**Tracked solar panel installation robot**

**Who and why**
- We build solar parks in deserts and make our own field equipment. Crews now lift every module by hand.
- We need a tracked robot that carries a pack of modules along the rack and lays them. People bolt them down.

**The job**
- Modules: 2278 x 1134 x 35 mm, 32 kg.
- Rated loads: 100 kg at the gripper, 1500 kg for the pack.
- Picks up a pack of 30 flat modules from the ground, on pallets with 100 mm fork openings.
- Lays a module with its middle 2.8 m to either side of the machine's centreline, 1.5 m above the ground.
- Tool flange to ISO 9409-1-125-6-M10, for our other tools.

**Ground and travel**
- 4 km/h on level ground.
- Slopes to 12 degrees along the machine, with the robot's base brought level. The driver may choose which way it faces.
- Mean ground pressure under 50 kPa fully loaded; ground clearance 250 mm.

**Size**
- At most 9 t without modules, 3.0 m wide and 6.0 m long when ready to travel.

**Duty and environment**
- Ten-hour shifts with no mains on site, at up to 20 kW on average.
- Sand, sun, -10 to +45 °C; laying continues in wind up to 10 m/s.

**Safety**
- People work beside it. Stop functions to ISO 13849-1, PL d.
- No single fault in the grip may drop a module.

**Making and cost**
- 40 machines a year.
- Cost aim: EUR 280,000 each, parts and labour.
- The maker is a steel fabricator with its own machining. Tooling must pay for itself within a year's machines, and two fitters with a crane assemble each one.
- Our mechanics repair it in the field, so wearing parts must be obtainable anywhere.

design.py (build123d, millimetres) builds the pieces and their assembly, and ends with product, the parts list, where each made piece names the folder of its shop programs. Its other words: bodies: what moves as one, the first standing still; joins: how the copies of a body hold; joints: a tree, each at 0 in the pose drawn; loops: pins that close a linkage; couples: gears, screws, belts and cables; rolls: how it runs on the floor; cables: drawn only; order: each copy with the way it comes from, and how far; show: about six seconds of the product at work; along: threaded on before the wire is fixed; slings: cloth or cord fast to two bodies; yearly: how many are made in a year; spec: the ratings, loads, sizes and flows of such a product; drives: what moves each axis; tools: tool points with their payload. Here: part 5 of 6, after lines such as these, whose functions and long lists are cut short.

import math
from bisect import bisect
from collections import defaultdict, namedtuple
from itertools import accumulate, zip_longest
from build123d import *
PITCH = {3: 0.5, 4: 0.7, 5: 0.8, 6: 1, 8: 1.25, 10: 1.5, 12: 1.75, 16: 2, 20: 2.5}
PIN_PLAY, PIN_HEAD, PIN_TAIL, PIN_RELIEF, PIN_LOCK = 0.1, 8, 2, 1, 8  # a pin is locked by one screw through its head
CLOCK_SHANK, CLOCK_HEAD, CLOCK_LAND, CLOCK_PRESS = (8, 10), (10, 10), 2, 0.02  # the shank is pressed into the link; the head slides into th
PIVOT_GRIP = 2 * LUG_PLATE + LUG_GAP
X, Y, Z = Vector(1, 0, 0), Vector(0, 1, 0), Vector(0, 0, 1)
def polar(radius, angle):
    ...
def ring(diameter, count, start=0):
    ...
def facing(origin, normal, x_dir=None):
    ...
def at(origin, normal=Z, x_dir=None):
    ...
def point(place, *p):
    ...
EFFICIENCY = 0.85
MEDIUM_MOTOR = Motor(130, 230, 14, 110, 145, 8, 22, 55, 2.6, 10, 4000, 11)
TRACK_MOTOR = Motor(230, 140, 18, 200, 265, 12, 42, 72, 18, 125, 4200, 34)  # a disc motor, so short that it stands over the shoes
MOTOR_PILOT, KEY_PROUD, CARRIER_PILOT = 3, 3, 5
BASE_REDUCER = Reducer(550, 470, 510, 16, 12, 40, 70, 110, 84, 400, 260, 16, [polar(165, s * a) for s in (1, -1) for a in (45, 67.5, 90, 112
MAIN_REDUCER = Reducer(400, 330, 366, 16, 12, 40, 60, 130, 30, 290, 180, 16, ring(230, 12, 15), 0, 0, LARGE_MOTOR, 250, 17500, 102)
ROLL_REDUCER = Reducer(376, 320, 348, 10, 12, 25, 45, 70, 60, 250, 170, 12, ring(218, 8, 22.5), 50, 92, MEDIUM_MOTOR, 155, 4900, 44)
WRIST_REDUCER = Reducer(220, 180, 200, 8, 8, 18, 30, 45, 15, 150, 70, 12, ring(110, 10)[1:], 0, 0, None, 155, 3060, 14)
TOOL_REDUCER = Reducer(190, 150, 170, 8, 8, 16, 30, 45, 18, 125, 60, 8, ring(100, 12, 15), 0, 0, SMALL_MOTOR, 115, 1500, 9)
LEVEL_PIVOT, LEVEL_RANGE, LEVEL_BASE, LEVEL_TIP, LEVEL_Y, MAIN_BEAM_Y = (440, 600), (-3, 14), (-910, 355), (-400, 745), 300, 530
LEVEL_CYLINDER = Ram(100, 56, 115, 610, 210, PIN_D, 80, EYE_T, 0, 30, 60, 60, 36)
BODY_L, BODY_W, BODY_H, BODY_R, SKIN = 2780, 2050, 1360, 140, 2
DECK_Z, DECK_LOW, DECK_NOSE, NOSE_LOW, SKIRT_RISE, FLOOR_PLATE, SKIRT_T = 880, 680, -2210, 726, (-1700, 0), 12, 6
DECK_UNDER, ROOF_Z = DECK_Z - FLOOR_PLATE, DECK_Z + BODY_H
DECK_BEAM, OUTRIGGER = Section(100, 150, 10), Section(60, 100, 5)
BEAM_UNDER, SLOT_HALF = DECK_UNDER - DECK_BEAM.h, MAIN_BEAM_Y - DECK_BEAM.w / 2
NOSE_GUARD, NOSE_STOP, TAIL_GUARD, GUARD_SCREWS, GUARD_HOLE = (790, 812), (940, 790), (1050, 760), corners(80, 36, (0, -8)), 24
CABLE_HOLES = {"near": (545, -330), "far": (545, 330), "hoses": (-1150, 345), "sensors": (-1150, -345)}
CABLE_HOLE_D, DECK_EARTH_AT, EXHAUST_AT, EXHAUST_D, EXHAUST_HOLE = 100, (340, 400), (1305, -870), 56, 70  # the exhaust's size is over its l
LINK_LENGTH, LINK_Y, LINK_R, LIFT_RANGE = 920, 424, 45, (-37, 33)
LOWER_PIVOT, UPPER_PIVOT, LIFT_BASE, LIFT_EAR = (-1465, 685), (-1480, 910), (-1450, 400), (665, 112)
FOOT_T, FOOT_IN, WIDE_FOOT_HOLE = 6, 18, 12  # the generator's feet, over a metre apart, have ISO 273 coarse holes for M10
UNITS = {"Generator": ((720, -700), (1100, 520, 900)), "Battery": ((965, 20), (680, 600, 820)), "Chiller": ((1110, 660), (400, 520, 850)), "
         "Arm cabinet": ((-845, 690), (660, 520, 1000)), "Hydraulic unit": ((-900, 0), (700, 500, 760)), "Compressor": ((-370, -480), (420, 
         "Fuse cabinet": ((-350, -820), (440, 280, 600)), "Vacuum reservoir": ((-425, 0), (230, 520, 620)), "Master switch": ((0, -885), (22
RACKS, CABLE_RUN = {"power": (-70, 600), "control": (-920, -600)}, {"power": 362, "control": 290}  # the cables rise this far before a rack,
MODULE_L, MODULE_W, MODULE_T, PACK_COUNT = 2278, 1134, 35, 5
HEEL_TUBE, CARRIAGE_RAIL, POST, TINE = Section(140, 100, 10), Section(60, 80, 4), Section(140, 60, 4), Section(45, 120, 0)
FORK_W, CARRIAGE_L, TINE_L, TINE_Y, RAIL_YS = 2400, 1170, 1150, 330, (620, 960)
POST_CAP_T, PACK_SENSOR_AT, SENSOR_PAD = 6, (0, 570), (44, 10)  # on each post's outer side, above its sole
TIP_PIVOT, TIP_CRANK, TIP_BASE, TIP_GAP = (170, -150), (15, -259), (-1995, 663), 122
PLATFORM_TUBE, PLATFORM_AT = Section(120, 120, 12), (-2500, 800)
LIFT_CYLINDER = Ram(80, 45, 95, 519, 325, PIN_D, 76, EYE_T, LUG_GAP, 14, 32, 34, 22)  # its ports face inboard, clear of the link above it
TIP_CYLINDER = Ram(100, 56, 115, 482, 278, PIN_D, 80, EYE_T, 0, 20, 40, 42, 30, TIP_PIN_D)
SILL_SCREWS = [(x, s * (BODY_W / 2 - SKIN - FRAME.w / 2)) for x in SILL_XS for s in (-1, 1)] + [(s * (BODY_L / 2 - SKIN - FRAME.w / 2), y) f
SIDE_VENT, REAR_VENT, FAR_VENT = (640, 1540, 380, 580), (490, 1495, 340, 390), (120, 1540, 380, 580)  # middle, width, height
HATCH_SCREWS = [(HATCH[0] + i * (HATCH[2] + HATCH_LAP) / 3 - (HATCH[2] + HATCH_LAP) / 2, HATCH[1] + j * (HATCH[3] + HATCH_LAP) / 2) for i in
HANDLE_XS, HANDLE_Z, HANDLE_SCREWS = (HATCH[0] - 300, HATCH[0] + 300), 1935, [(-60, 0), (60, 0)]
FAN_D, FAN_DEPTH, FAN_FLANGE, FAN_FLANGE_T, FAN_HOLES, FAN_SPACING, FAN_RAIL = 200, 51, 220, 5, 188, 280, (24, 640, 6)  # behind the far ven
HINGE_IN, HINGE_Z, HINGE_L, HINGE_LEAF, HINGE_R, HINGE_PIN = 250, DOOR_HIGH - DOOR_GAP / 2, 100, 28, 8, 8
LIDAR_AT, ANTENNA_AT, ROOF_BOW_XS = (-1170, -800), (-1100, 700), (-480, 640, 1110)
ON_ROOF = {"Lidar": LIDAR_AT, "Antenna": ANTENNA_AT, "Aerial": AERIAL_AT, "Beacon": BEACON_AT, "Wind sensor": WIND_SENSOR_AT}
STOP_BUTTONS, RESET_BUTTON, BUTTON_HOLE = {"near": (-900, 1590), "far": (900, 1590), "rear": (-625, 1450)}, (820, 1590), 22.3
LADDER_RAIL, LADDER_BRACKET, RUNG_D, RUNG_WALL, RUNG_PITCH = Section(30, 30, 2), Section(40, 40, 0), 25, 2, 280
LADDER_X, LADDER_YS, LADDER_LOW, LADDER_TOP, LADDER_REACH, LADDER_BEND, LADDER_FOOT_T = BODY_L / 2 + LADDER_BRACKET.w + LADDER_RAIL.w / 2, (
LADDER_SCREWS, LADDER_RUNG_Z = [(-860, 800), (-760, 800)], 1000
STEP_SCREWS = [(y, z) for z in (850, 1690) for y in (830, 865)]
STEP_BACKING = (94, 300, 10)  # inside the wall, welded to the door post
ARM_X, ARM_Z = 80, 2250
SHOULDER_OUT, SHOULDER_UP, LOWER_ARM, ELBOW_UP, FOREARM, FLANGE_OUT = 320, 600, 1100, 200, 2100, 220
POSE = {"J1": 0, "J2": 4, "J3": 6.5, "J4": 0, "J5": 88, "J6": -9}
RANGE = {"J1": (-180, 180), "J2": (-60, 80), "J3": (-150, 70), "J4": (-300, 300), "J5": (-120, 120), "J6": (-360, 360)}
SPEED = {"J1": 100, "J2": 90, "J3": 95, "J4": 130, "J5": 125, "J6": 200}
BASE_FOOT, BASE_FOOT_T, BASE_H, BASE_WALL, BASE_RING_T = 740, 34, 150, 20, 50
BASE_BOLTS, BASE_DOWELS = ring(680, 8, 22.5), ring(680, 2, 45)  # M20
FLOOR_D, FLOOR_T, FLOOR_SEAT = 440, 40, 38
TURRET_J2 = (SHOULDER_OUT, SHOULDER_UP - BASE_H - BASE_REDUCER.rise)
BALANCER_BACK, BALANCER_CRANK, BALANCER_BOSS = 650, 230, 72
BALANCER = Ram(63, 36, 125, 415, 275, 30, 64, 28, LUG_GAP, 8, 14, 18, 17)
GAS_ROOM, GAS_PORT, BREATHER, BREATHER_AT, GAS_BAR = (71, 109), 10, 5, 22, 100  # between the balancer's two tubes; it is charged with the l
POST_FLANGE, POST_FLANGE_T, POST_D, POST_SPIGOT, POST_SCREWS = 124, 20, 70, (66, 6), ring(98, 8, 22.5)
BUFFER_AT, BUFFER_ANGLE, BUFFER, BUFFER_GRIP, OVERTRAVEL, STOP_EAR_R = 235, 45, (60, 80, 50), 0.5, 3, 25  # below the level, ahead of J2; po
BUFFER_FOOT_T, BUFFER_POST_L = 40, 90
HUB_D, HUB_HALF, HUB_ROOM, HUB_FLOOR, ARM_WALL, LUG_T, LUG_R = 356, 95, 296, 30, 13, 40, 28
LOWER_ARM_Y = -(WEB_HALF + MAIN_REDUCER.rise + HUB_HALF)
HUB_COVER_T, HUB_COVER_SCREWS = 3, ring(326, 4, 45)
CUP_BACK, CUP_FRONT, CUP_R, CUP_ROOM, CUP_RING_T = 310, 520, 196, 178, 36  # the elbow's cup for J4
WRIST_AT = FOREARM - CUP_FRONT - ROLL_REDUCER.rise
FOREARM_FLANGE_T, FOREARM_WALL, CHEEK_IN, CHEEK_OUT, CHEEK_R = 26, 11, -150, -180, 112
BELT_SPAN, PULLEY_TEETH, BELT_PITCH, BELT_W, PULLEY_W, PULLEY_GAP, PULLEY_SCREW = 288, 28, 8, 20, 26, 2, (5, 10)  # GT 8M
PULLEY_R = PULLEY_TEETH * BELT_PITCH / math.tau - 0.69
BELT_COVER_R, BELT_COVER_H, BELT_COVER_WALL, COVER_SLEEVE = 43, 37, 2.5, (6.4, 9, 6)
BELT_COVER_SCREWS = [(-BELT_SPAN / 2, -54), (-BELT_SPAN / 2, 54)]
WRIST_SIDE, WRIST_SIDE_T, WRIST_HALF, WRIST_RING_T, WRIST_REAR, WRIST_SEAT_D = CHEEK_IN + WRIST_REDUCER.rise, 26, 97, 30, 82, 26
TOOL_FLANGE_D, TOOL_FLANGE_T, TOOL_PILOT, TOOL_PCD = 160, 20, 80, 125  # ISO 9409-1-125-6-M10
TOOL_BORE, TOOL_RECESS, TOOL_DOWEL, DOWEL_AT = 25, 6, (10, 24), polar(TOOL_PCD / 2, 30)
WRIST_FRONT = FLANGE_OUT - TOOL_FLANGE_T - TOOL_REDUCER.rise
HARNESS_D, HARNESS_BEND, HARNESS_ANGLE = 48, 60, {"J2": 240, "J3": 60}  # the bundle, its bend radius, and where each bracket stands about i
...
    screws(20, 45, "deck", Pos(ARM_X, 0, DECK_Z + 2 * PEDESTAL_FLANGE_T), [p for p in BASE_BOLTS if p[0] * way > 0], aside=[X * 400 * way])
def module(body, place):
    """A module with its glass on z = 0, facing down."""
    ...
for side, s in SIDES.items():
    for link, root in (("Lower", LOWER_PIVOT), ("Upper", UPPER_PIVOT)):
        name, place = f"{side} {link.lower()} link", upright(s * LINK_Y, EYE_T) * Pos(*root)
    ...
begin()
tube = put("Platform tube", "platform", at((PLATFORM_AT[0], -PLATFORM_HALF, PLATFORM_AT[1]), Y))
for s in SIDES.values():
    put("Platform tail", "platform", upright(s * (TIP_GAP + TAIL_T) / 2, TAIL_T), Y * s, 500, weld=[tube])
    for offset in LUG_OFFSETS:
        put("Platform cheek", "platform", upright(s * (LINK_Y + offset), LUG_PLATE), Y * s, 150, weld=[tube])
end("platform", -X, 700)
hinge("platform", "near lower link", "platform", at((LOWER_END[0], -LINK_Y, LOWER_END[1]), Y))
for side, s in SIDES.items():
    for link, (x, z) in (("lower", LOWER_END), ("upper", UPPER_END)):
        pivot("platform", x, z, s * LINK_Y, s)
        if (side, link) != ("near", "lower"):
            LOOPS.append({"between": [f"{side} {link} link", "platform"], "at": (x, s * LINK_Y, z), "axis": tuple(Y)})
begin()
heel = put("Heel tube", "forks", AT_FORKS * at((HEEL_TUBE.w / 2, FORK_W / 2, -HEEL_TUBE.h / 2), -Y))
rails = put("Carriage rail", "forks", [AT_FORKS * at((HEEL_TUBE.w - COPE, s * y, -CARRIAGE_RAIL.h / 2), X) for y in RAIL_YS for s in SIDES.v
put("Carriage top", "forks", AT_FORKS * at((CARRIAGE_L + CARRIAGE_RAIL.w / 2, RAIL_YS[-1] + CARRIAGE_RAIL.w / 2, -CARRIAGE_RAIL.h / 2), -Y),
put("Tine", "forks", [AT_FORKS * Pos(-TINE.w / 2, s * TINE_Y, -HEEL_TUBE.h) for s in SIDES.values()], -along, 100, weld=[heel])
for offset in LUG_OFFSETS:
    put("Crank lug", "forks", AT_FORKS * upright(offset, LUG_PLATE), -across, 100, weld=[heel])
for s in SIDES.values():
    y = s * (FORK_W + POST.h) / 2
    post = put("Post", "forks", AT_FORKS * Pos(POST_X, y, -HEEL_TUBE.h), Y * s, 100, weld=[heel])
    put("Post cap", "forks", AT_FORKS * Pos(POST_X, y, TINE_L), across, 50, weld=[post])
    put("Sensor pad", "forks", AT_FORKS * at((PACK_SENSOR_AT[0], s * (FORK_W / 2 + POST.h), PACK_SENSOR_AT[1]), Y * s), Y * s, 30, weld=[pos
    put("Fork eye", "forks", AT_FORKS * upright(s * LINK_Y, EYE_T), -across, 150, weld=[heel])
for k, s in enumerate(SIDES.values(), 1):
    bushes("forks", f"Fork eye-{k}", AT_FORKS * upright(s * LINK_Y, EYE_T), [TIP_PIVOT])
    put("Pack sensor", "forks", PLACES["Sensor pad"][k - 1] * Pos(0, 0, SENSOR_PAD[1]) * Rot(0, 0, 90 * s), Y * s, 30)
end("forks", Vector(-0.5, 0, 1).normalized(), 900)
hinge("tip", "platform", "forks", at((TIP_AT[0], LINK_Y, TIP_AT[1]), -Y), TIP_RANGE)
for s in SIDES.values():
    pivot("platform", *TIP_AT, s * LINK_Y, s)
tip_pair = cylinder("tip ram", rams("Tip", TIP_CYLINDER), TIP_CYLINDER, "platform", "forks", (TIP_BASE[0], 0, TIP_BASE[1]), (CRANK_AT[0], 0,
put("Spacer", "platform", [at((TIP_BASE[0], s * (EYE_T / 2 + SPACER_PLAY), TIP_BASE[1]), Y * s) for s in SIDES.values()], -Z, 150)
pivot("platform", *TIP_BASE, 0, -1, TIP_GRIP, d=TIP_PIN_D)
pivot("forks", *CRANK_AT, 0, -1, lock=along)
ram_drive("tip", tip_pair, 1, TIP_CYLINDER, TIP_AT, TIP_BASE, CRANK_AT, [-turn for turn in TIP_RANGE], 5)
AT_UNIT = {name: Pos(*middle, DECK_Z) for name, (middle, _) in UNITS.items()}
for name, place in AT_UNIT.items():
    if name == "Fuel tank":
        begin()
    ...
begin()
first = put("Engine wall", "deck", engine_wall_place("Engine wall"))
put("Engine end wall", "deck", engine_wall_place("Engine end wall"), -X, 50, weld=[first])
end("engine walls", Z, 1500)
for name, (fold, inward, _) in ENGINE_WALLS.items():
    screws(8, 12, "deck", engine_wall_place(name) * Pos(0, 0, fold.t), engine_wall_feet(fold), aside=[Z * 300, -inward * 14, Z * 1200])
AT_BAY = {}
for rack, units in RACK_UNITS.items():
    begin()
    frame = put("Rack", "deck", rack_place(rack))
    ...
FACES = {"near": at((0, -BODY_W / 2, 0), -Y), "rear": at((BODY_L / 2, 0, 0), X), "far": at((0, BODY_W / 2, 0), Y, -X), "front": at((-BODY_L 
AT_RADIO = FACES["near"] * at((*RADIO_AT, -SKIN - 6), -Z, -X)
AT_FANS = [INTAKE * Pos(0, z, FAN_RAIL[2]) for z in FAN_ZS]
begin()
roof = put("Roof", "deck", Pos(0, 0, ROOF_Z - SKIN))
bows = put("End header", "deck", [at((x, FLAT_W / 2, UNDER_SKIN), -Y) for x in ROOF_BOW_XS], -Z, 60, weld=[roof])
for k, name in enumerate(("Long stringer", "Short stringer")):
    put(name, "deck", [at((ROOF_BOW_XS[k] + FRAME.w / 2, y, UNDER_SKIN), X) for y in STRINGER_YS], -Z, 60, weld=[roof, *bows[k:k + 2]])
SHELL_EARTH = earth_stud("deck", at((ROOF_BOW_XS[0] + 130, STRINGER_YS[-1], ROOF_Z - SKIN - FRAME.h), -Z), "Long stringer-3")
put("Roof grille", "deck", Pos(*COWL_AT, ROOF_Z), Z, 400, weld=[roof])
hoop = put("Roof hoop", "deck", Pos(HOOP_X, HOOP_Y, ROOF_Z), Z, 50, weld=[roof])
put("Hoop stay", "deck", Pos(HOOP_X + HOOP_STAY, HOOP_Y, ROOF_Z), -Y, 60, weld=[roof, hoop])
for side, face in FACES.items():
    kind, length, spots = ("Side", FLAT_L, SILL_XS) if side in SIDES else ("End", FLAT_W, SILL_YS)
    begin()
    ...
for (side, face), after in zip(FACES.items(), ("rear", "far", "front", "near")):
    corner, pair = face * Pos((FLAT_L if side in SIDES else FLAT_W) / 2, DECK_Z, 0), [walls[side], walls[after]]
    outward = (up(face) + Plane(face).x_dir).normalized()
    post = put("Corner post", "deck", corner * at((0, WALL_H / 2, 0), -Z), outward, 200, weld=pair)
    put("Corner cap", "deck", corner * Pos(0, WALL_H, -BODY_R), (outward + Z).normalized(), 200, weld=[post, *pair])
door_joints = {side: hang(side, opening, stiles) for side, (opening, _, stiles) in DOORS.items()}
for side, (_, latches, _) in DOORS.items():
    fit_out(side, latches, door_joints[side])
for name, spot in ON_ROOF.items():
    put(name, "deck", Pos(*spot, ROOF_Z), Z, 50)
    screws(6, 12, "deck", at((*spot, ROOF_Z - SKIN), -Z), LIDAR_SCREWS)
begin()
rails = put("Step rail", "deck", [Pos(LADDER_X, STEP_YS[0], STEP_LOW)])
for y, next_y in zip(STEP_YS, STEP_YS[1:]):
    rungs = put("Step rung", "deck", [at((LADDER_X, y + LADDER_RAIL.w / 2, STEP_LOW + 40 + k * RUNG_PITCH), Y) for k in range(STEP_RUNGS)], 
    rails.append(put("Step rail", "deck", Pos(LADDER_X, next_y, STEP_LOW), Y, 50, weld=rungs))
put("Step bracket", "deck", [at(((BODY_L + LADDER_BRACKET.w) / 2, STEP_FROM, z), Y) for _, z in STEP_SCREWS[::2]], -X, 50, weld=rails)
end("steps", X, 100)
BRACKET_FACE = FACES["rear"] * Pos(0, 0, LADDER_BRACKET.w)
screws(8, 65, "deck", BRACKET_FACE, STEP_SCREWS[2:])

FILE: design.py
nuts(8, "deck", FACES["rear"] * at((0, 0, -SKIN - STEP_BACKING[2]), -Z), [(y, -z) for y, z in STEP_SCREWS[2:]], aside=[-X * 300, -Z * 1300], washer=True)
begin()
rails = put("Ladder rail", "deck", [Pos(LADDER_X, LADDER_YS[0], LADDER_LOW)])
rungs = put("Ladder rung", "deck", [at((LADDER_X, LADDER_YS[0] + LADDER_RAIL.w / 2, LADDER_RUNG_Z + k * RUNG_PITCH), Y) for k in range(5)], Y, 50, weld=rails)
rails.append(put("Ladder rail", "deck", Pos(LADDER_X, LADDER_YS[1], LADDER_LOW), Y, 50, weld=rungs))
put("Ladder bracket", "deck", at(((BODY_L + LADDER_BRACKET.w) / 2, LADDER_YS[0] - 20, LADDER_SCREWS[0][1]), Y), -X, 50, weld=rails)
put("Ladder foot", "deck", Pos(LADDER_FOOT_X, 0, ROOF_Z), -X, 100, weld=rails)
end("ladder", X, 400)
screws(8, 20, "deck", Pos(LADDER_FOOT_X, 0, ROOF_Z + LADDER_FOOT_T), [(0, y) for y, _ in LADDER_SCREWS])
nuts(8, "deck", at((LADDER_FOOT_X, 0, ROOF_Z - SKIN), -Z), [(0, -y) for y, _ in LADDER_SCREWS], 1500, washer=True)
end("shell", Z, 1700)
ORDER[-1].append({"put": stand("Roof seal", "deck", Pos(ARM_X, 0, ROOF_Z - SKIN)), "in_place": "wound"})
for s in SIDES.values():
    screws(8, 25, "deck", at((0, 0, DECK_UNDER), -Z), [(x, -y) for x, y in SILL_SCREWS if y * s > 0], aside=[-Z * 210, Y * s * 700])
screws(8, 60, "deck", BRACKET_FACE, STEP_SCREWS[:2] + LADDER_SCREWS)
nuts(8, "deck", FACES["rear"] * at((0, 0, -SKIRT_T), -Z), [(y, -z) for y, z in STEP_SCREWS[:2] + LADDER_SCREWS], aside=[-Z * 220, X * 200], washer=True)

begin()
put("Front panel", "deck", FACES["front"])
for x in HANDLE_XS:
    put("Handle", "deck", FACES["front"] * Pos(x, HANDLE_Z, SKIN), -X, 20)
    screws(6, 12, "deck", FACES["front"] * at((x, HANDLE_Z, 0), -Z), HANDLE_SCREWS)
end("front panel", -X, 20)
route(-X * 20, Z * 1400)
screws(8, 16, "deck", FACES["front"] * Pos(0, 0, SKIN), HATCH_SCREWS, "Button screw")

# ---- Arm
AT_BASE = Pos(ARM_X, 0, ARM_Z) * Rot(0, 0, 180)
AT_TURRET = AT_BASE * Pos(0, 0, BASE_H + BASE_REDUCER.rise) * Rot(0, 0, POSE["J1"])
AT_SHOULDER = AT_TURRET * Pos(TURRET_J2[0], 0, TURRET_J2[1]) * Rot(0, POSE["J2"], 0)
AT_ELBOW = AT_SHOULDER * Pos(0, 0, LOWER_ARM) * Rot(0, POSE["J3"], 0)
AT_FOREARM = AT_ELBOW * Pos(CUP_FRONT + ROLL_REDUCER.rise, 0, ELBOW_UP) * Rot(POSE["J4"], 0, 0)
AT_WRIST = AT_FOREARM * Pos(WRIST_AT, 0, 0) * Rot(0, POSE["J5"], 0)
AT_FLANGE = AT_WRIST * at((FLANGE_OUT - TOOL_FLANGE_T, 0, 0), X, Z) * Rot(0, 0, -POSE["J6"])
AT_LOWER_ARM = AT_SHOULDER * at((0, LOWER_ARM_Y, 0), -Y, Z)

made(GREY_IRON, CAST_GREY, "Arm base")
made(DUCTILE, CAST_GREY, "Turret", "Lower arm", "Elbow housing")
made(A356, CAST_GREY, "Forearm", "Wrist housing")  # in the T6 temper
made(DC01, CAST_GREY, "Hub cover")
made("PA12", "dark grey plastic", "Belt cover")
made(S355, CAST_GREY, "Buffer foot", "Buffer post", "Harness bracket")
bought("Harness clamp", f"cable clamp DIN 3015-1 group 6 for {HARNESS_D} mm, with steel cover plate", 0.16, "black plastic", "PA6")
bought("Hub grommet", f"split rubber grommet for a {HUB_HOLE} mm hole, bore {HUB_GROMMET[0]}, {HUB_COVER_T} mm panel", 0.03, "black rubber", "rubber", flexible=True)
bought("Buffer", "polyurethane buffer sleeve 60 x 80 x 50, 92 Shore A", 0.13, "black rubber", "TPU")
made("alloy steel 42CrMo4", "chrome", "Balancer post")
made("alloy steel 42CrMo4", "zinc steel", "Tool flange")
bought("Pulley", "timing pulley GT 8M, 28 teeth, 20 mm belt, bore 22, keyway, tapped M5", 0.24, "aluminium", "aluminium 6061",
       threads=tapped(PULLEY_RIM, [(0, 0)], PULLEY_SCREW[0], PULLEY_R - MEDIUM_MOTOR.shaft / 2 - KEY_PROUD))
bought("Clocking pin", f"shouldered diamond locating pin, head {CLOCK_HEAD[0] - PIN_PLAY} x {CLOCK_HEAD[1]}, shank {CLOCK_SHANK[0]} p6 x {CLOCK_SHANK[1]}, hardened and ground", 0.007, "steel")
bought("Cover sleeve", "spacer sleeve 6.4 x 9 x 6", 0.0015, "zinc steel")
bought("Belt", "high-torque timing belt round-tooth 8 mm, 20 wide, endless, 800 long, 100 teeth, 1300 N working pull", 0.09, "black rubber", "rubber", flexible=True)
# The balancer takes up to 6 kN m off J2, and none with the lower arm upright. It is fitted in that pose, and charged after
for part, share, finish in (("barrel", 0.745, BLACK), ("rod", 0.25, "chrome"), ("ball", 0.005, "chrome")):
    bought(f"Balancer {part}", f"twin-tube gas balancing cylinder, pulling, 27 kN drawn out at 60 degrees C, charged to {GAS_BAR} bar at that heat, which is 88 bar at 20 degrees C, stroke {BALANCER.stroke}, with a sealed PTFE-lined spherical plain bearing GE 30 in its eye",
           BALANCER.kg * share, finish, threads=fork_threads(BALANCER) * (part == "rod"))


def begin_link(name, body, place, *faces):
    """A link that begins a group: on the bench, a clocking pin is pressed into each of its reducer faces (plane, place)."""
    begin()
    link = put(name, body, place)
    for plane, (spot,) in faces:
        face = place * plane.location
        put("Clocking pin", body, face * Pos(*spot), up(face), 2 * CLOCK_SHANK[1], press=[link])
    return link


def arm_axis(joint, on, moves, axis, g, m, pair):
    hinge(joint, on, moves, axis, [limit - POSE[joint] for limit in RANGE[joint]])
    rated = m.torque * g.ratio * EFFICIENCY
    DRIVES.append({"joint": joint, "by": pair, "rated": round(rated), "peak": round(min(3 * rated, g.limit)), "speed": SPEED[joint], "brake": True})


def geared(joint, kind, g, size, on, moves, face, out, axis, lengths, aside=(), later=(), turn=0):
    """An arm joint whose motor sits on the back of its reducer, with its sockets turned so far."""
    pinion = reducer(joint, kind, g, on, moves, face, out, lengths[0], aside, later)
    place = face * Pos(g.offset, 0, -g.spigot) * Rot(0, 0, turn)
    PLACES[f"{kind} reducer input"][-1] *= Rot(0, 0, turn)
    pair = motor(size, g.motor, on, f"{joint} input", place, lengths[1], gear=pinion)
    arm_axis(joint, on, moves, axis, g, g.motor, pair)
    return place


def harness_bracket(joint, body, face):
    """A bracket and its clamp, on the reducer that sits on the face."""
    place = face * Rot(0, 0, HARNESS_ANGLE[joint]) * Pos(BRACKET_FROM, 0, MAIN_REDUCER.lip)
    put("Harness bracket", body, place, up(face), 120)
    screws(MAIN_REDUCER.screw, 70, body, face * Pos(0, 0, MAIN_REDUCER.lip + HARNESS_BRACKET.t), bracket_screws(HARNESS_ANGLE[joint]))
    put("Harness clamp", body, place * CLAMP_SEAT, up(place * CLAMP_SEAT), 30)
    screws(6, 80, body, place * CLAMP_SEAT * Pos(0, 0, HARNESS_CLAMP[2] + CLAMP_COVER), CLAMP_SCREWS)


base_pins(Pos(ARM_X, 0, ARM_Z), "Pedestal ring-2")
begin_link("Arm base", "deck", AT_BASE, (Plane.XY.offset(BASE_H), case_dowel(BASE_REDUCER)))
AT_J1_MOTOR = geared("J1", "Base", BASE_REDUCER, "Large", "deck", "turret", AT_BASE * Pos(0, 0, BASE_H), AT_TURRET, AT_TURRET, (65, 40))
end("arm base", Z, 400)
screws(20, 55, "deck", AT_BASE * Pos(0, 0, BASE_FOOT_T - 2), BASE_BOLTS)
begin_link("Turret", "turret", AT_TURRET, (TURRET_FOOT, carrier_dowel(BASE_REDUCER)), (TURRET_SEAT, case_dowel(MAIN_REDUCER)))
end("turret", Z, 50)

screws(16, 65, "turret", AT_TURRET * Pos(0, 0, FLOOR_SEAT), BASE_REDUCER.out_spots)
AT_J2_HUB, AT_J3_HUB = (AT_LOWER_ARM * Pos(x, y, -HUB_HALF) for x, y in HUBS)
AT_J2_MOTOR = geared("J2", "Main", MAIN_REDUCER, "Large", "turret", "lower arm", AT_TURRET * TURRET_SEAT.location, AT_J2_HUB, AT_SHOULDER * at((0, LOWER_ARM_Y + HUB_HALF + 60, 0), Y), (65, 40),
                     later=BUFFER_SCREWS + bracket_screws(HARNESS_ANGLE["J2"]))
harness_bracket("J2", "turret", AT_TURRET * TURRET_SEAT.location)
AT_BUFFER = AT_TURRET * TURRET_SEAT.location * Pos(0, 0, MAIN_REDUCER.lip)
begin()
foot = put("Buffer foot", "turret", AT_BUFFER)
post = put("Buffer post", "turret", AT_BUFFER * Pos(*BUFFER_SPOT, BUFFER_FOOT_T), up(AT_BUFFER), 50, weld=[foot])
end("buffer", up(AT_BUFFER), 120)
screws(MAIN_REDUCER.screw, 110, "turret", AT_BUFFER * Pos(0, 0, BUFFER_FOOT_T), BUFFER_SCREWS)
put("Buffer", "turret", AT_BUFFER * Pos(*BUFFER_SPOT, BUFFER_FOOT_T + BUFFER_POST_L - BUFFER[2]), up(AT_BUFFER), 60, press=[post])
AT_POST = AT_TURRET * TURRET_POST.location
put("Balancer post", "turret", AT_POST, up(AT_POST), 50)
screws(12, 40, "turret", AT_POST * Pos(0, 0, POST_FLANGE_T), POST_SCREWS)
lower_arm = begin_link("Lower arm", "lower arm", AT_LOWER_ARM, *[(facing((*hub, -HUB_HALF), -Z), carrier_dowel(MAIN_REDUCER)) for hub in HUBS])
bushes("lower arm", lower_arm, AT_LOWER_ARM * Pos(0, 0, -LUG_T / 2), [(0, BALANCER_CRANK)], BALANCER.pin)
AT_SWIVEL = AT_POST * Pos(0, 0, POST_LENGTH + POST_GRIP / 2)
cylinder("balancer", "Balancer", BALANCER, "turret", "lower arm", AT_SWIVEL.position, point(AT_LOWER_ARM, 0, BALANCER_CRANK, 0), X, 200)
ORDER[-1][-1]["put"] += stand("Balancer ball", "turret", AT_SWIVEL)
pin(BALANCER.pin, PIVOT_GRIP, "balancer rod", PLACES["Balancer rod"][0] * at((BALANCER.closed, PIVOT_GRIP / 2, 0), Y))
end("lower arm", up(AT_LOWER_ARM), 120)
screws(16, 60, "lower arm", AT_J2_HUB * Pos(0, 0, HUB_FLOOR), MAIN_REDUCER.out_spots)
bought("Circlip 30", "shaft circlip DIN 471 30 x 1.5, groove 28.6 x 1.6", 0.0045, "blackened spring steel", "spring steel", flexible=True)
put("Circlip 30", "turret", AT_POST * Pos(0, 0, POST_LENGTH + POST_GRIP), up(AT_POST), 10, snap=["Balancer post-1"])
begin_link("Elbow housing", "elbow", AT_ELBOW, (ELBOW_SEAT, case_dowel(MAIN_REDUCER)), (ELBOW_FRONT, case_dowel(ROLL_REDUCER)))
AT_J3_MOTOR = geared("J3", "Main", MAIN_REDUCER, "Large", "elbow", "lower arm", AT_ELBOW * ELBOW_SEAT.location, AT_J3_HUB, AT_ELBOW * at((0, LOWER_ARM_Y + HUB_HALF + 60, 0), Y), (65, 40), later=bracket_screws(HARNESS_ANGLE["J3"]))
JOINTS[-1].update(on="lower arm", moves="elbow")
harness_bracket("J3", "elbow", AT_ELBOW * ELBOW_SEAT.location)
AT_J4_MOTOR = geared("J4", "Roll", ROLL_REDUCER, "Medium", "elbow", "forearm", AT_ELBOW * ELBOW_FRONT.location, AT_FOREARM * at((0, 0, 0), X, Z), AT_FOREARM * at((-30, 0, 0), X), (45, 25))
end("elbow", -up(AT_LOWER_ARM), 50)
screws(16, 60, "lower arm", AT_J3_HUB * Pos(0, 0, HUB_FLOOR), MAIN_REDUCER.out_spots)
for hub in (AT_J2_HUB, AT_J3_HUB):
    put("Hub cover", "lower arm", hub * Pos(0, 0, 2 * HUB_HALF), up(hub), 30)
    screws(8, 16, "lower arm", hub * Pos(0, 0, 2 * HUB_HALF + HUB_COVER_T), HUB_COVER_SCREWS, "Button screw")
    put("Hub grommet", "lower arm", hub * Pos(0, 0, 2 * HUB_HALF), up(hub), 20)
begin_link("Forearm", "forearm", AT_FOREARM, (FOREARM_FOOT, carrier_dowel(ROLL_REDUCER)), (CHEEK_INSIDE, case_dowel(WRIST_REDUCER)))
end("forearm", Plane(AT_FOREARM).x_dir, 50)
for way in (1, -1):
    spots, aside = [p for p in ROLL_REDUCER.out_spots if p[0] * way > 0], [Plane(AT_FOREARM).x_dir * 10, up(AT_FOREARM) * 300 * way]
    screws(12, 45, "forearm", washers(12, "forearm", AT_FOREARM * at((FOREARM_FLANGE_T, 0, 0), X, Z), spots, aside=aside), spots, aside=aside)
AT_CHEEK, AT_WRIST_FOOT = AT_FOREARM * CHEEK_INSIDE.location, AT_WRIST * at((0, WRIST_SIDE, 0), Y)
reducer("J5", "Wrist", WRIST_REDUCER, "forearm", "wrist", AT_CHEEK, AT_WRIST_FOOT, 35)
AT_J5_MOTOR = AT_FOREARM * at((WRIST_AT - BELT_SPAN, CHEEK_IN, 0), -Y)
wrist_motor = motor("Medium", MEDIUM_MOTOR, "forearm", "J5 motor", AT_J5_MOTOR, 60)
hinge("J5 motor", "forearm", "J5 motor", AT_J5_MOTOR * Rot(180, 0, 0))
arm_axis("J5", "forearm", "wrist", AT_FOREARM * at((WRIST_AT, CHEEK_IN + 20, 0), Y), WRIST_REDUCER, MEDIUM_MOTOR, wrist_motor)
AT_BELT = AT_FOREARM * CHEEK_OUTSIDE.location
nuts(MEDIUM_MOTOR.screw, "forearm", AT_BELT, motor_spots(MEDIUM_MOTOR, (-BELT_SPAN, 0)), washer=True)
pulleys = []
for on, x in (("J5 input", 0), ("J5 motor", -BELT_SPAN)):
    place = AT_BELT * Pos(x, 0, PULLEY_GAP)
    pulleys.append(put("Pulley", on, place, up(AT_BELT), 40))
    screws(*PULLEY_SCREW, on, place * at((MEDIUM_MOTOR.shaft / 2 + KEY_PROUD + PULLEY_SCREW[1], 0, PULLEY_W / 2), X), [(0, 0)], "Set screw", [up(AT_BELT) * 40])
ORDER[-1].append({"put": stand("Belt", "forearm", AT_BELT * Pos(0, 0, PULLEY_GAP + PULLEY_W / 2)), "in_place": "wound"})
COUPLES.append({"follows": "J5 motor", "drive": "J5 input", "between": pulleys[::-1], "belt": "Belt-1"})
put("Belt cover", "forearm", AT_BELT, up(AT_BELT), 50)
put("Cover sleeve", "forearm", [AT_BELT * Pos(*p) for p in BELT_COVER_SCREWS], up(AT_BELT), 40)
screws(6, 20, "forearm", washers(6, "forearm", AT_BELT * Pos(0, 0, COVER_SLEEVE[2]), BELT_COVER_SCREWS, 40), BELT_COVER_SCREWS)
begin_link("Wrist housing", "wrist", AT_WRIST, (WRIST_FOOT, carrier_dowel(WRIST_REDUCER)), (WRIST_FACE, case_dowel(TOOL_REDUCER)))
end("wrist housing", up(AT_WRIST_FOOT), 50)
screws(12, 45, "wrist", washers(12, "wrist", AT_WRIST_FOOT * Pos(0, 0, WRIST_SIDE_T), WRIST_REDUCER.out_spots), WRIST_REDUCER.out_spots)
AT_J6_MOTOR = geared("J6", "Tool", TOOL_REDUCER, "Small", "wrist", "gripper", AT_WRIST * WRIST_FACE.location, AT_FLANGE, AT_WRIST * at((WRIST_FRONT + 20, 0, 0), -X), (30, 25), [up(AT_FLANGE) * 60, -X * 1200], turn=90)
tool_flange = begin_link("Tool flange", "gripper", AT_FLANGE, (facing((0, 0, 0), -Z), carrier_dowel(TOOL_REDUCER)))
dowels(TOOL_DOWEL, "gripper", AT_FLANGE * Pos(0, 0, TOOL_FLANGE_T), [DOWEL_AT], tool_flange)
end("tool flange", up(AT_FLANGE), 30)
screws(8, 25, "gripper", AT_FLANGE * Pos(0, 0, TOOL_FLANGE_T - 9), TOOL_REDUCER.out_spots)

# ---- Gripper
AT_GRIPPER, AT_UNION = AT_FLANGE * Pos(0, 0, TOOL_FLANGE_T), AT_WRIST * at((FLANGE_OUT, 0, 0), X)
DOWN = up(AT_GRIPPER)
made("aluminium 6063-T6", "#2c2b33 anodised aluminium", "Spine", "Crossbar", "Short boom")
made("aluminium 6063-T6", "aluminium", "Long boom")
made("aluminium 6061-T6", "#2c2b33 anodised aluminium", "Adapter")
made("aluminium 6061-T6", "aluminium", "Centring ring")
made(S355, "zinc steel", "Clamp plate")
bought("Slot nut", "T-slot nut M8, slot 8", 0.014, "zinc steel", threads=tapped(Plane.XY.offset(SLOT_NUT[2]), [(0, 0)], 8, SLOT_NUT[2]))
bought("Cup stem", "suction cup 125 mm on a sprung level compensator M12, 50 mm travel", 0.6, "zinc steel", threads=[{"male": True, "d": 12, "pitch": PITCH[12], "from": (0, 0, 0), "to": (0, 0, -62)}])
bought("Cup", "suction cup 125 mm on a sprung level compensator M12, 50 mm travel", 0.09, "black rubber", "silicone")
for name, sold_as, kg in (("Camera", "3D stereo camera 24 V, Ethernet, IP67, with side head", 0.8), ("Work light", "LED light 24 V 10 W", 0.35), ("Scanner", "3D camera 24 V 25 W, Ethernet, with laser range finder", 3),
                          ("Valve block", "vacuum valve block 24 V: check valve, suction and blow-off valves, filter, switch, field bus node", 4), ("Range sensor", "ultrasonic range sensor M30, 24 V, on a bracket", 0.2)):
    bought(name, sold_as, kg, "#23262f paint", "aluminium")
for part, kg, threads in (("case", 2.6, []), ("hub", 1.9, tapped(Plane.XY, UNION_SCREWS, 8, UNION_THREAD))):
    bought(f"Rotary union {part}", f"through-bore rotary union with slip ring, bore {UNION_BORE}, IP65: three passages for vacuum and air to 8 bar, four rings 24 V 5 A, shielded Ethernet", kg, "aluminium", "aluminium", threads=threads)


def slot_nuts(face, spots, travel):
    """Nuts in the slot that runs along y under the face; each is slid in from the end at +y or -y, as travel says."""
    for p in sorted(spots, key=lambda p: p[1] * travel):
        put("Slot nut", "gripper", face * Pos(*p, -SLOT_LIP) * Rot(180, 0, 0), Plane(face).y_dir * math.copysign(1, travel), abs(travel))


def crossbar_screws(spots):
    put("Clamp plate", "gripper", [BAR_FACE * Pos(*p, RAIL) for p in spots], DOWN, 20)
    screws(8, 55, "gripper", BAR_FACE * Pos(0, 0, RAIL + CLAMP_T), spots)


def fitting(name, face, travel):
    slot_nuts(face, [(0, y) for y in FITTING_SCREWS[name]], travel)
    AT_FITTING[put(name, "gripper", face, up(face), 60)] = face
    screws(8, 25, "gripper", face * Pos(0, 0, ADAPTER_T), [(0, y) for y in FITTING_SCREWS[name]])


AT_FITTING, BAR_FACE = {}, AT_GRIPPER * Pos(0, 0, CROSSBAR_Z)
put("Centring ring", "gripper", AT_GRIPPER * Pos(0, 0, -TOOL_RECESS), DOWN, 30)
begin()
put("Adapter", "gripper", AT_GRIPPER)
step(stand("Rotary union case", "wrist", AT_UNION) + stand("Rotary union hub", "gripper", AT_GRIPPER), -DOWN, 50)
screws(8, 30, "gripper", AT_GRIPPER * Pos(0, 0, ADAPTER_T), UNION_SCREWS)
put("Spine", "gripper", [AT_GRIPPER * at((x, SPINE_L / 2, ADAPTER_T + SPINE[1] / 2), -Y) for x in (-SPINE_X, SPINE_X)], DOWN, 50)
slot_nuts(AT_GRIPPER * at((0, 0, ADAPTER_T), -Z), ADAPTER_SCREWS, SPINE_L)
screws(8, 25, "gripper", AT_GRIPPER * Rot(180, 0, 0), ADAPTER_SCREWS)
slot_nuts(BAR_FACE, [(x, y) for x in (-SPINE_X, SPINE_X) for y in CROSSBAR_YS], SPINE_L)
put("Crossbar", "gripper", [AT_GRIPPER * at((-CROSSBAR_L / 2, y, CROSSBAR_Z + RAIL / 2), X) for y in CROSSBAR_YS], DOWN, 50)
crossbar_screws([(x, y) for x in (-SPINE_X, SPINE_X) for y in CROSSBAR_YS])
for name, s in (("Long boom", -1), ("Short boom", 1)):
    put(name, "gripper", AT_GRIPPER * at((0, s * BOOM_FROM, CROSSBAR_Z - RAIL / 2), Y * s), -DOWN, 200)
    inner, outer = sorted((y for y in CROSSBAR_YS if y * s > 0), key=abs)
    slot_nuts(BAR_FACE, [(0, inner)], s * BOOM_NEAR)
    fitting("Valve block", BAR_FACE * at((0, s * VALVE_Y, 0), Z, X * s), BOOM_NEAR)
    slot_nuts(BAR_FACE, [(0, outer)], s * BOOM_NEAR)
    crossbar_screws([(0, inner), (0, outer)])
    fitting("Range sensor", BAR_FACE * Pos(s * 200, outer, RAIL) * Rot(0, 0, -90 * s), 300)
fitting("Scanner", BAR_FACE * Pos(0, SCANNER_Y), 300)
fitting("Camera", BAR_FACE * at((0, CAMERA_Y, -RAIL), -Z), 400)
fitting("Work light", BAR_FACE * at((0, 18 - BOOM_NEAR, -RAIL), -Z, -X), -300)
CUPS = [(x, y) for y in CROSSBAR_YS for x in (-CUP_X, CUP_X)]
for p in CUPS:
    place = BAR_FACE * Pos(*p, RAIL)
    step(stand("Cup stem", "gripper", place) + stand("Cup", "gripper", place * Pos(0, 0, STEM_L)), DOWN, 100)
nuts(12, "gripper", BAR_FACE * Rot(180, 0, 0), CUPS, 60, washer=True)
end("gripper", DOWN, 100)
screws(10, 30, "gripper", AT_GRIPPER * Pos(0, 0, ADAPTER_T), ring(TOOL_PCD, 6), aside=[DOWN * 450])

# ---- Jacket
AT_SLEEVE = AT_FOREARM * Rot(0, 0, 180)
for name, wide, body_name, place, core in (("Neck band", STRAP_W, "forearm", AT_FOREARM * at((NECK_AT - STRAP_W + 6, 0, 0), X), "Forearm-1"), ("Wrist band", TOOL_REDUCER.lip, "wrist", AT_WRIST * WRIST_FACE.location, "Tool reducer case-1")):
    bought(name, f"webbing band {wide} mm with hook-and-loop closure", 0.03, "#b4b8b4 fabric", "fabric")
    ORDER[-1].append({"put": stand(name, body_name, place), "in_place": "wound"})
    JOINS.append([f"{name}-1", core, "tie"])
made("fabric", "#b4b8b4 fabric", "Jacket cuff")

ORDER[-1].append({"put": stand("Jacket cuff", "wrist", AT_SLEEVE * Pos(0, 0, CUFF_Z - CUFF_T)), "in_place": "tied"})
JOINS.append(["Jacket cuff-1", "Wrist band-1", "sew"])
for tube, body_name, other, hems in (("skirt", "turret", "lower arm", []), ("waist", "lower arm", "turret", ["{} jacket skirt-1"]), ("hood", "elbow", "lower arm", ["{} jacket waist-1"]),
                                     ("sleeve", "forearm", "wrist", ["Neck band-1"]), ("mitten", "wrist", "forearm", ["{} jacket sleeve-1", "Jacket cuff-1"])):
    panels = []
    for side, way in (("Near", NEAR), ("Far", FAR)):
        made("fabric", "#b4b8b4 fabric", f"{side} jacket {tube}")
        panels.append(put(f"{side} jacket {tube}", body_name, AT_SLEEVE if tube in ("sleeve", "mitten") else Location(), Y * way, 700, sew=[hem.format(side) for hem in hems] + panels))
        SLINGS.append([panels[-1], body_name, other])

# ---- The modules that it carries
under = None
for k in range(1, PACK_COUNT + 1):
    frame, _ = module("forks", AT_FORKS * at((k * MODULE_T, 0, MODULE_W / 2), -X, Z))
    ledges = ["Heel tube-1"] if k * MODULE_T < HEEL_TUBE.w else ["Carriage rail-1", "Carriage rail-2"]
    JOINS += [[frame, other, "rests"] for other in (*ledges, under or "Tine-1")]
    under = frame
module("gripper", AT_GRIPPER * Pos(0, MODULE_SHIFT, GRIP_DEPTH))

# ---- Cables and hoses. A route lists its corners; a body's name says what carries those after it, and the first of them is a free loop.
# Between loops they are clipped to the racks, the roof's bows and the links every 300 mm; the clips are left out


class Slack(str):
    """A body's name where the loop has no corner: it bows out freely from the clip before it to the clip after it."""


def cable(d, route, finish="black rubber"):
    starts = [0, *(k for k, p in enumerate(route) if isinstance(p, Slack)), len(route)]
    CABLES.append({"d": d, "finish": finish, "through": [p for a, b in zip(starts, starts[1:]) for p in laid(d, route[a:b])]})


def laid(d, route):
    """Where the route's bends begin and end."""
    owners = [body for body, p in zip(accumulate(route, lambda last, p: p if isinstance(p, str) else last, initial="deck"), route) if not isinstance(p, str)]
    stops = [Vector(p) for p in route if not isinstance(p, str)]
    legs = [b - a for a, b in zip(stops, stops[1:])]
    cut = [0, *(max(BEND * d * math.tan(math.radians(a.get_angle(b)) / 2), 1) for a, b in zip(legs, legs[1:])), 0]
    through = [(owners[0], stops[0], legs[0])]
    for k in range(1, len(legs)):
        room = [(legs[i].length - 1) * cut[k] / (cut[i] + cut[i + 1]) for i in (k - 1, k)]
        reach = min(legs[k - 1].length - cut[k - 1], legs[k].length - cut[k + 1]) - 2 if owners[k] != owners[k - 1] else min(cut[k], *room)
        through += [(owners[k - 1], stops[k] - legs[k - 1].normalized() * reach, legs[k - 1]), (owners[k], stops[k] + legs[k].normalized() * reach, legs[k])]
    through.append((owners[-1], stops[-1], legs[-1]))
    return [[str(body), tuple(p), tuple(heading.normalized())] for body, p, heading in through]


def beside(route, u, v):
    """The strand of a bundle that lies u and v from its middle."""
    stops = [Vector(p) for p in route if not isinstance(p, str)]
    legs = [(b - a).normalized() for a, b in zip(stops, stops[1:])]
    off, moved = facing((0, 0, 0), legs[0]).from_local_coords((u, v)), []
    for p, a, b in zip(stops, legs[:1] + legs, legs + legs[-1:]):
        mitre = off - a * (off.dot(a + b) / a.dot(a + b))
        moved.append(p + mitre)
        off = mitre - b * mitre.dot(b)
    return [p if isinstance(p, str) else moved.pop(0) for p in route]


def eased(route):
    """The route with each sharp corner cut across, so that the harness's strands bend about one centre."""
    stops = [Vector(p) for p in route if not isinstance(p, str)]
    cuts = [stops[:1]]
    for a, p, b in zip(stops, stops[1:], stops[2:]):
        turn = math.radians((p - a).get_angle(b - p))
        back = HARNESS_BEND * (math.tan(turn / 2) - math.tan(turn / 4))
        cuts.append([p + (q - p).normalized() * back for q in (a, b)] if turn > math.pi / 4 else [p])
    cuts.append(stops[-1:])
    return [q for p in route for q in ([p] if isinstance(p, str) else cuts.pop(0))]


def on(place, *stops):
    return [Vector(point(place, *p)) for p in stops]


TAKEN = defaultdict(int)


def take(what):
    TAKEN[what] += 1
    return TAKEN[what] - 1


def before_rack(place, x, y, z):
    """From a socket straight out to where the cables rise; those of the lower bays rise further out."""
    return on(place, (x, y, z), (x, y, CABLE_RUN["power" if place.position.Y > 0 else "control"] - (place.position.Z - DECK_Z) / 18))


def bay(name):
    """From a rack unit's next free socket."""
    case = CASES[name[:-2]]
    return before_rack(AT_BAY[name], *case_sockets(case)[take(name)], case.depth + SOCKET_H)


def top(name):
    """A floor unit's next free socket."""
    return unit(name, (*TOP_SOCKETS[name][take(name)], UNITS[name][1][2] + SOCKET_H))


def overhead(d, start, stop, bow=None):
    """Up from both ends and along under the roof: along one of its bows if it changes sides, or between the pedestal and the cowl."""
    lane, (a, b) = take(bow), (Vector(ends[-1]) for ends in (start, stop))
    z, aside = UNDER_ROOF - LANE * (lane % 5), LANE * (lane // 5)
    if bow == PAST_COWL:
        via = [(x, PAST_COWL + aside) for x in (ARM_X, b.X) if x == ARM_X or abs(b.Y - PAST_COWL - aside) > 2 * BEND * d]
    else:
        via = [(bow - aside, p.Y) for p in (a, b) if bow and abs(p.X - bow + aside) > 3 * BEND * d]
    return [*start, *[(x, y, z) for x, y in ((a.X, a.Y), *via, (b.X, b.Y))], *stop[::-1]]


def wire(d, start, stop, finish="black rubber", bow=None, then=()):
    cable(d, overhead(d, start, stop, bow) + list(then), finish)


def plug(place, m, encoder, out=60):
    """From a motor's socket straight out."""
    y, z = (m.frame / 4 + 22, -0.82 * m.length - 18) if encoder else (m.frame / 2 + 14, -0.62 * m.length - 18)
    return on(place, (0, y, z), (0, m.frame / 2 + out, z))


def floor_hole(name, z):
    """The next free place in a hole of the floor, at the height z under it."""
    k = take(name)
    dx, dy = polar(33, 360 * k / 9) if k < 9 else polar(11, 120 * k)
    return Vector(CABLE_HOLES[name][0] + dx, CABLE_HOLES[name][1] + dy, z)


def unit(name, *stops):
    return on(AT_UNIT[name], *stops)


def terminal(name):
    """From the stop board through a gland; the lower ones come round before the lid."""
    x, y = BOARD_TERMINALS[name]
    return on(AT_BOARD, (x + 5, y, BOARD_T + 4)) if x > 0 else on(AT_BOARD, (x - 5, y, BOARD_T + 4), (x - 100, y, BOARD_T + 4), (x - 100, y, 90))


def jumper(d, first, second, finish):
    """Between two units of one rack."""
    cable(d, bay(first) + bay(second)[::-1], finish)


def to_door(d, start, side, x, stops, finish="black rubber", bow=None):
    """Down from the roof in a bow to a clip by the hinge, and along the door."""
    face, clip, z = FACES[side], x + 50, HINGE_Z - 60
    wire(d, start, on(face, (clip, z, -350)), finish, bow, [Slack(f"{side} door"), *on(face, (clip, z, -50), (clip, z + 30, -50), (x, z + 30, -50)), *stops])


FRONT_BOW, REAR_BOW, PAST_COWL = *ROOF_BOW_XS[:2], -390
CABINET_X = UNITS["Arm cabinet"][1][0] / 2 - 2 * FOOT_IN + 24
generator = lambda x: unit("Generator", (x, GENERATOR_EDGE, 560))
# 540 V and 400 V
wire(18, generator(220), bay("Charger-1"), ORANGE, REAR_BOW)
for d, x, finish in ((16, -220, ORANGE), (16, -140, ORANGE), (8, -60, VIOLET)):
    wire(d, unit("Battery", (x, 200, 850)), bay("High voltage box-1"), finish)
for d, name in ((16, "Charger-1"), (18, "Track controller-1"), (18, "Track controller-2"), (10, "Converter-1"), (20, "Inverter-1")):
    jumper(d, "High voltage box-1", name, ORANGE)
wire(20, bay("Inverter-1"), top("Fuse cabinet"), ORANGE, FRONT_BOW)
for d, load, bow in ((16, top("Arm cabinet"), FRONT_BOW), (14, unit("Hydraulic unit", (40, 170, 640)), None), (10, unit("Compressor", (0, 0, 370)), None), (10, unit("Chiller", (-100, 180, 850)), PAST_COWL)):
    wire(d, top("Fuse cabinet"), load, ORANGE, bow)
for k, (side, s) in enumerate(SIDES.items(), 1):
    for d, finish, encoder in ((22, ORANGE, False), (8, GREEN, True)):
        socket_at, clear = plug(AT_TRACK_MOTOR[side], TRACK_MOTOR, encoder, 110)
        hole = floor_hole(side, clear.Z)
        wire(d, bay(f"Track controller-{k}"), [hole + Z * 200], finish, REAR_BOW if s < 0 else None, ["chassis", hole, clear, socket_at])
# 24 V
POLES = ("red rubber", "black rubber")
for finish in POLES:
    wire(14, bay("Converter-1"), top("Service battery"), finish, FRONT_BOW)
for k, finish in enumerate(POLES):
    (a,), (b,), z = top("Service battery"), top("Master switch"), DECK_Z + UNITS["Master switch"][1][2] + 120 + 30 * k
    cable(14, [a, (a.X, a.Y, z), (b.X, b.Y, z), b], finish)
for finish in POLES:
    wire(14, top("Master switch"), top("Fuse cabinet"), finish)
for y, finish in zip((-40, 40), POLES):
    wire(14, top("Master switch"), unit("Generator", (-475, y, 560)), finish)  # starter
for name in ("Vehicle controller-1", "Vision computer-1", "Safety controller-1"):
    wire(10, top("Fuse cabinet"), bay(name))
for k in (1, 2):
    wire(8, top("Fuse cabinet"), before_rack(AT_BAY[f"Vacuum pump-{k}"], *PUMP_SOCKET))
wire(8, top("Fuse cabinet"), terminal("J1"))
wire(12, top("Fuse cabinet"), generator(260), bow=PAST_COWL)  # radiator fans
for place, out in zip(AT_FANS, (520, 500)):
    to_door(6, top("Fuse cabinet"), "far", FAR_VENT[0] - out, on(place, (out, 0, FAN_DEPTH - 9), (FAN_D / 2, 0, FAN_DEPTH - 9)), bow=FRONT_BOW)
# The command bus, with 24 V for each unit's own control
BUS = ["High voltage box-1", "Track controller-1", "Track controller-2", "Inverter-1", "Charger-1"]

wire(8, bay("Vehicle controller-1"), bay(BUS[0]), VIOLET, FRONT_BOW)
for first, second in (*zip(BUS, BUS[1:]), ("Vehicle controller-1", "Vision computer-1"), ("Vehicle controller-1", "Safety controller-1")):
    jumper(8, first, second, VIOLET)
wire(8, bay(BUS[-1]), unit("Chiller", (-100, 220, 850)), VIOLET)
wire(8, bay("Vehicle controller-1"), generator(295), VIOLET, PAST_COWL)
wire(8, bay("Vehicle controller-1"), top("Arm cabinet"), VIOLET)
wire(8, bay("Vision computer-1"), top("Arm cabinet"), GREEN)
wire(10, bay("Vehicle controller-1"), unit("Hydraulic unit", (-184, 60, 530)))
from_roof = lambda name: [Vector(*ON_ROOF[name], ROOF_Z - 14)]
for name in ("Lidar", "Antenna"):
    wire(8, bay("Vision computer-1"), from_roof(name), GREEN)
for name in ("Beacon", "Wind sensor"):
    wire(6, bay("Vehicle controller-1"), from_roof(name), bow=FRONT_BOW)
for k, (source, finish) in enumerate(((bay("Safety controller-1"), YELLOW), (bay("Vehicle controller-1"), VIOLET), (from_roof("Aerial"), "black rubber"))):
    x, out, low = RADIO_SOCKETS[k], 170 + 12 * k, -120 - 12 * k
    to_door(6, source, "near", RADIO_AT[0] - out, on(AT_RADIO, (out, low, 42), (x, low, 22), (x, -69, 22)), finish)
for k, (side, s) in enumerate((*SIDES.items(), ("far", 1))):
    hole, (tail, out) = floor_hole(side, BEAM_UNDER - 20), on(PLACES["Lamp"][k], (0, 0, -22), (0, 0, -160))
    wire(6, bay("Vehicle controller-1"), [tail, out, Vector(out.X, out.Y, hole.Z), hole], bow=PAST_COWL)
# The stop circuit
for side, (x, z), loop in (("near", STOP_BUTTONS["near"], -530), ("far", STOP_BUTTONS["far"], 490), ("far", RESET_BUTTON, 470)):
    (r, deep), high = BUTTON_LEAD, z + abs(x) / 4
    to_door(6, bay("Safety controller-1"), side, loop, on(FACES[side], (loop, high, deep), (x, high, deep), (x, z + r, deep)), YELLOW)
wire(6, bay("Safety controller-1"), on(FACES["rear"] * Pos(*STOP_BUTTONS["rear"]), (0, *BUTTON_LEAD), (0, 60, BUTTON_LEAD[1]), (0, 160, -140)), YELLOW, PAST_COWL)
hole, (tail, out) = floor_hole("near", TAIL_GUARD[1]), on(AT_TAIL_GUARD, (0, 0, -SKIRT_T - PORT_L), (0, 0, -160))
wire(6, bay("Safety controller-1"), [tail, out, hole], YELLOW, PAST_COWL)
for s, guard, stop in zip(SIDES.values(), AT_NOSE_GUARDS, AT_NOSE_STOPS):  # under the main beam, and along it to the nose
    for k, tail in enumerate((on(guard, (0, 0, -SKIRT_T - PORT_L), (0, 0, -120)), on(stop, (0, *BUTTON_LEAD), (0, 45, BUTTON_LEAD[1]), (0, 45, -140)))):
        hole, x, y = floor_hole("sensors", BEAM_UNDER - 8), CABLE_HOLES["sensors"][0] + 80 + 10 * k, s * (MAIN_BEAM_Y + DECK_BEAM.w / 2 + 30 + 10 * k)
        way = [hole, (x, hole.Y + s * 60, hole.Z), (x, y, hole.Z), (x - 150, y, BEAM_UNDER + 25), (tail[-1].X + 80, y, BEAM_UNDER + 25)]
        wire(6, bay("Safety controller-1"), tail + way[::-1], YELLOW)
for name, load, bow in (("J2", bay("Safety controller-1"), None), ("J3", unit("Battery", (20, 200, 850)), PAST_COWL), ("J4", generator(330), PAST_COWL), ("J5", top("Arm cabinet"), None),
                        ("J6", bay("Track controller-1"), FRONT_BOW), ("J7", bay("Track controller-2"), FRONT_BOW), ("J8", unit("Hydraulic unit", (120, 170, 640)), None)):
    wire(8, terminal(name), load, YELLOW, bow)
# Earth: from the high-voltage box to the deck, and from there to the shell and round the bushed pivots to the chassis
wire(10, bay("High voltage box-1"), on(DECK_EARTH, (0, 0, 24)), EARTH)
wire(8, on(DECK_EARTH, (-10, 0, 6), (-50, 0, 6)), on(SHELL_EARTH, (0, 0, 24), (0, 0, 260), (80, 0, 260)), EARTH)
hole = floor_hole("far", DECK_Z + 90)
cable(10, [*on(DECK_EARTH, (10, 0, 6), (40, 0, 6), (100, 0, 90)), hole, (hole.X, hole.Y, BEAM_UNDER), Slack("chassis"), *on(CHASSIS_EARTH, (0, 0, 60), (0, 0, 24))], EARTH)
# Coolant, fuel and exhaust
for x in (140, 220):
    cable(22, unit("Battery", (x, 200, 850), (x, 200, 960), (x, 460, 960), (x, 460, 850)), BLUE)
barb = lambda name, side, out=0: on(AT_BAY[name], *[(0, side * (BARB_Y + y), BARB_Z) for y in sorted({0, out})])
wire(19, unit("Chiller", (-40, 40, 850)), barb("Track controller-1", 1, 75), BLUE)
for first, second in (("Track controller-1", "Track controller-2"), ("Charger-1", "Inverter-1")):
    cable(19, barb(first, -1) + barb(second, 1), BLUE)
cable(19, barb("Track controller-2", -1, 75) + barb("Inverter-1", -1, 75)[::-1], BLUE)
wire(19, barb("Charger-1", 1, 100), unit("Chiller", (-40, 100, 850)), BLUE)
for way in (1, -1):  # feed and return
    wire(10, on(AT_FILLER, (50 * way, 0, 26), (110 * way, 0, 26)), generator(20 * way - 60), bow=REAR_BOW)
breather, hole = on(AT_FILLER, (0, -50, 40), (0, -120, 40), (0, -250, 120)), floor_hole("far", BEAM_UNDER)
cable(10, [*breather, (hole.X, hole.Y, breather[-1].Z), hole])
silencer, = unit("Generator", SILENCER_END)
cable(EXHAUST_D, [silencer, (*EXHAUST_AT, silencer.Z), (*EXHAUST_AT, DECK_LOW)], "#d9d4c5 fabric")  # a flexible stainless pipe, lagged from end to end


# Hydraulic hoses and the cables of the stroke and pack sensors. They bow out to each ram near its barrel's pin; those that go further follow the lower links
def to_port(kind, k, c, n, *stops):
    """Through the stops, each given by its place along the barrel (None: at the port), its way across and its height, into port n."""
    x = port_spots(c)[n][0]
    return on(PLACES[f"{kind} cylinder barrel"][k] * port_face(c).location, *[(x if along is None else along, across, out) for along, across, out in stops], (x, 0, 0))


def from_valve(z, *then):
    k, hole = TAKEN["hoses"], floor_hole("hoses", z)
    start, = unit("Hydraulic unit", (-272 + 18 * k, 220, 385 + 30 * (k % 3)))
    cable(14, [start, Vector(start.X, hole.Y, start.Z), Vector(hole.X, hole.Y, DECK_Z + 200), hole, *then])


def to_sensor(z, *then):
    wire(6, bay("Vehicle controller-1"), [floor_hole("sensors", z)], then=then)


def along_link(side, y):
    (x0, z), (x1, _) = LOWER_PIVOT, LOWER_END
    return [(x0 + 170, y, z), f"{side} lower link", (x0, y, z), ((x0 + x1) / 2, y, z), (x1 + 340, y, z - 40), Slack("platform"), (x1, y, z)]


FEEDS = (from_valve, from_valve, to_sensor)
for k, (side, s) in enumerate(SIDES.items()):
    for n, (feed, along, out) in enumerate(zip(FEEDS, (None, 140, None), (62, 80, 45))):
        stops = [(along, s * 80, out), (along, 0, out)] + [(None, 0, out)] * bool(along)
        feed(DECK_UNDER - 60, Slack(f"{side} level ram barrel"), *to_port("Level", k, LEVEL_CYLINDER, n, *stops))
    for n, (feed, out) in enumerate(zip(FEEDS, (55, 88, 72))):
        stops, (x, z) = to_port("Lift", k, LIFT_CYLINDER, n, (0, 0, out), (None, 0, out)), LIFT_BASE
        feed(DECK_UNDER - 70, (x + 200, stops[0].Y, z + 290), (x + 185, stops[0].Y, z + 200), Slack(f"{side} lift ram barrel"), *stops)
    y, (x, z), edge, back = s * (LINK_Y - 84), PACK_SENSOR_AT, s * (FORK_W / 2 + POST.h + 5), -HEEL_TUBE.h - 5
    out, clip = s * (FORK_W / 2 + POST.h + SENSOR_PAD[1] + 22), HEEL_TUBE.w / 2
    sensor = on(AT_FORKS, (x, out, z - 34 - PORT_L), (x, out, z - 90), (x, edge, z - 150), (clip, edge + s * 6, back - 6), (clip, edge - s * 100, back), (clip, y + s * 180, back), (clip - 70, y + s * 120, back),
                (clip - 70, y + s * 30, back - 70), (clip - 70, y, back - 45), (TIP_PIVOT[0], y, TIP_PIVOT[1]))
    to_sensor(LOWER_PIVOT[1] - 20 * k, *along_link(side, y), (PLATFORM_AT[0] - 60, y, LOWER_PIVOT[1]), "forks", *sensor[::-1])
for n, (feed, side, y, out) in enumerate(zip(FEEDS, ("far", "far", "near"), (LINK_Y - 110, LINK_Y - 134, 110 - LINK_Y), (195, 215, 195))):
    top_of, port = to_port("Tip", 0, TIP_CYLINDER, n, (None, 0, out))
    feed(LOWER_PIVOT[1], *along_link(side, y), (LOWER_END[0] - 30, y, top_of.Z), (LOWER_END[0] + 40 - 80 * (n == 1), y * 0.8, top_of.Z), Slack("tip ram barrel"), top_of - Z * 120, port)

# The arm's harness: through the pedestal and the hollow of J1, into the hollow lower arm along the axis of J2, out of it along the axis of J3, and through the hollow of J4.
# Nothing holds it between the two brackets' clamps: it turns and slides in both grommets and lies in a slack wave in the arm, so J2 and J3 only twist it.
# J1 twists all that lies between a tie low in the pedestal and the turret's clamp, J4 all between the elbow's clamp and a tie at the J5 motor: there is no clip in either length.
# A spiral wrap binds and guards these three lengths; it is left out
HARNESS_OUT = BRACKET_FROM + CLAMP_SEAT.position.X + HARNESS_CLAMP[2] / 2  # from the axis to the clamp's bore
COVER_OUT = MAIN_REDUCER.rise + 2 * HUB_HALF + HUB_COVER_T  # from the reducer's seat to the hub cover's face
WAVE, WAVE_CRESTS, ON_AXIS = 55, 6, 50  # the slack's swing and its crests; the straight length behind each grommet
PEDESTAL_TIE = 1420  # the tie's height, within reach through the lower windows


def over_hub(joint, face, start):
    """From start above the reducer's seat through the clamp and over the hub to the axis; then through the grommet; then to the bend inside the hub."""
    outside, inside = COVER_OUT + HARNESS_BEND, COVER_OUT - ON_AXIS - HARNESS_BEND
    *way, through, bend = on(face * Rot(0, 0, HARNESS_ANGLE[joint]), (HARNESS_OUT, 0, start), (HARNESS_OUT, 0, COVER_OUT - 28), (135, 0, outside), (0, 0, outside), (0, 0, COVER_OUT - ON_AXIS / 2), (0, 0, inside))
    return way, through, bend


(TO_J2, ON_J2, IN_J2), (TO_J3, ON_J3, IN_J3) = over_hub("J2", AT_TURRET * TURRET_SEAT.location, 175), over_hub("J3", AT_ELBOW * ELBOW_SEAT.location, 35)
IN_ARM = on(AT_LOWER_ARM, *[(LOWER_ARM * (k + 0.5) / WAVE_CRESTS, WAVE * (-1) ** k, 0) for k in range(WAVE_CRESTS)])
HARNESS = [*unit("Arm cabinet", (CABINET_X, *HARNESS_AT), (CABINET_X + 80, *HARNESS_AT)), (ARM_X, 0, 1250), (ARM_X, 0, PEDESTAL_TIE), Slack("turret"), *on(AT_TURRET, (0, 0, 15), (0, 0, 104)),
           *eased([*on(AT_TURRET, (30, -140, 104)), *TO_J2, "lower arm", ON_J2, IN_J2, *IN_ARM, IN_J3, "elbow", ON_J3, *TO_J3[::-1]]),
           *on(AT_ELBOW, (180, 0, ELBOW_UP), (240, 0, ELBOW_UP)), Slack("forearm"), *on(AT_FOREARM, (TUBE_END - 80, 0, 0), (TUBE_END - 60, 0, 0))]
# Past the J5 motor it bows out to a clip on the J6 motor's side. That clip lies on J5's axis, so the bow's ends keep their distance through the whole range
WRIST_Y = 102
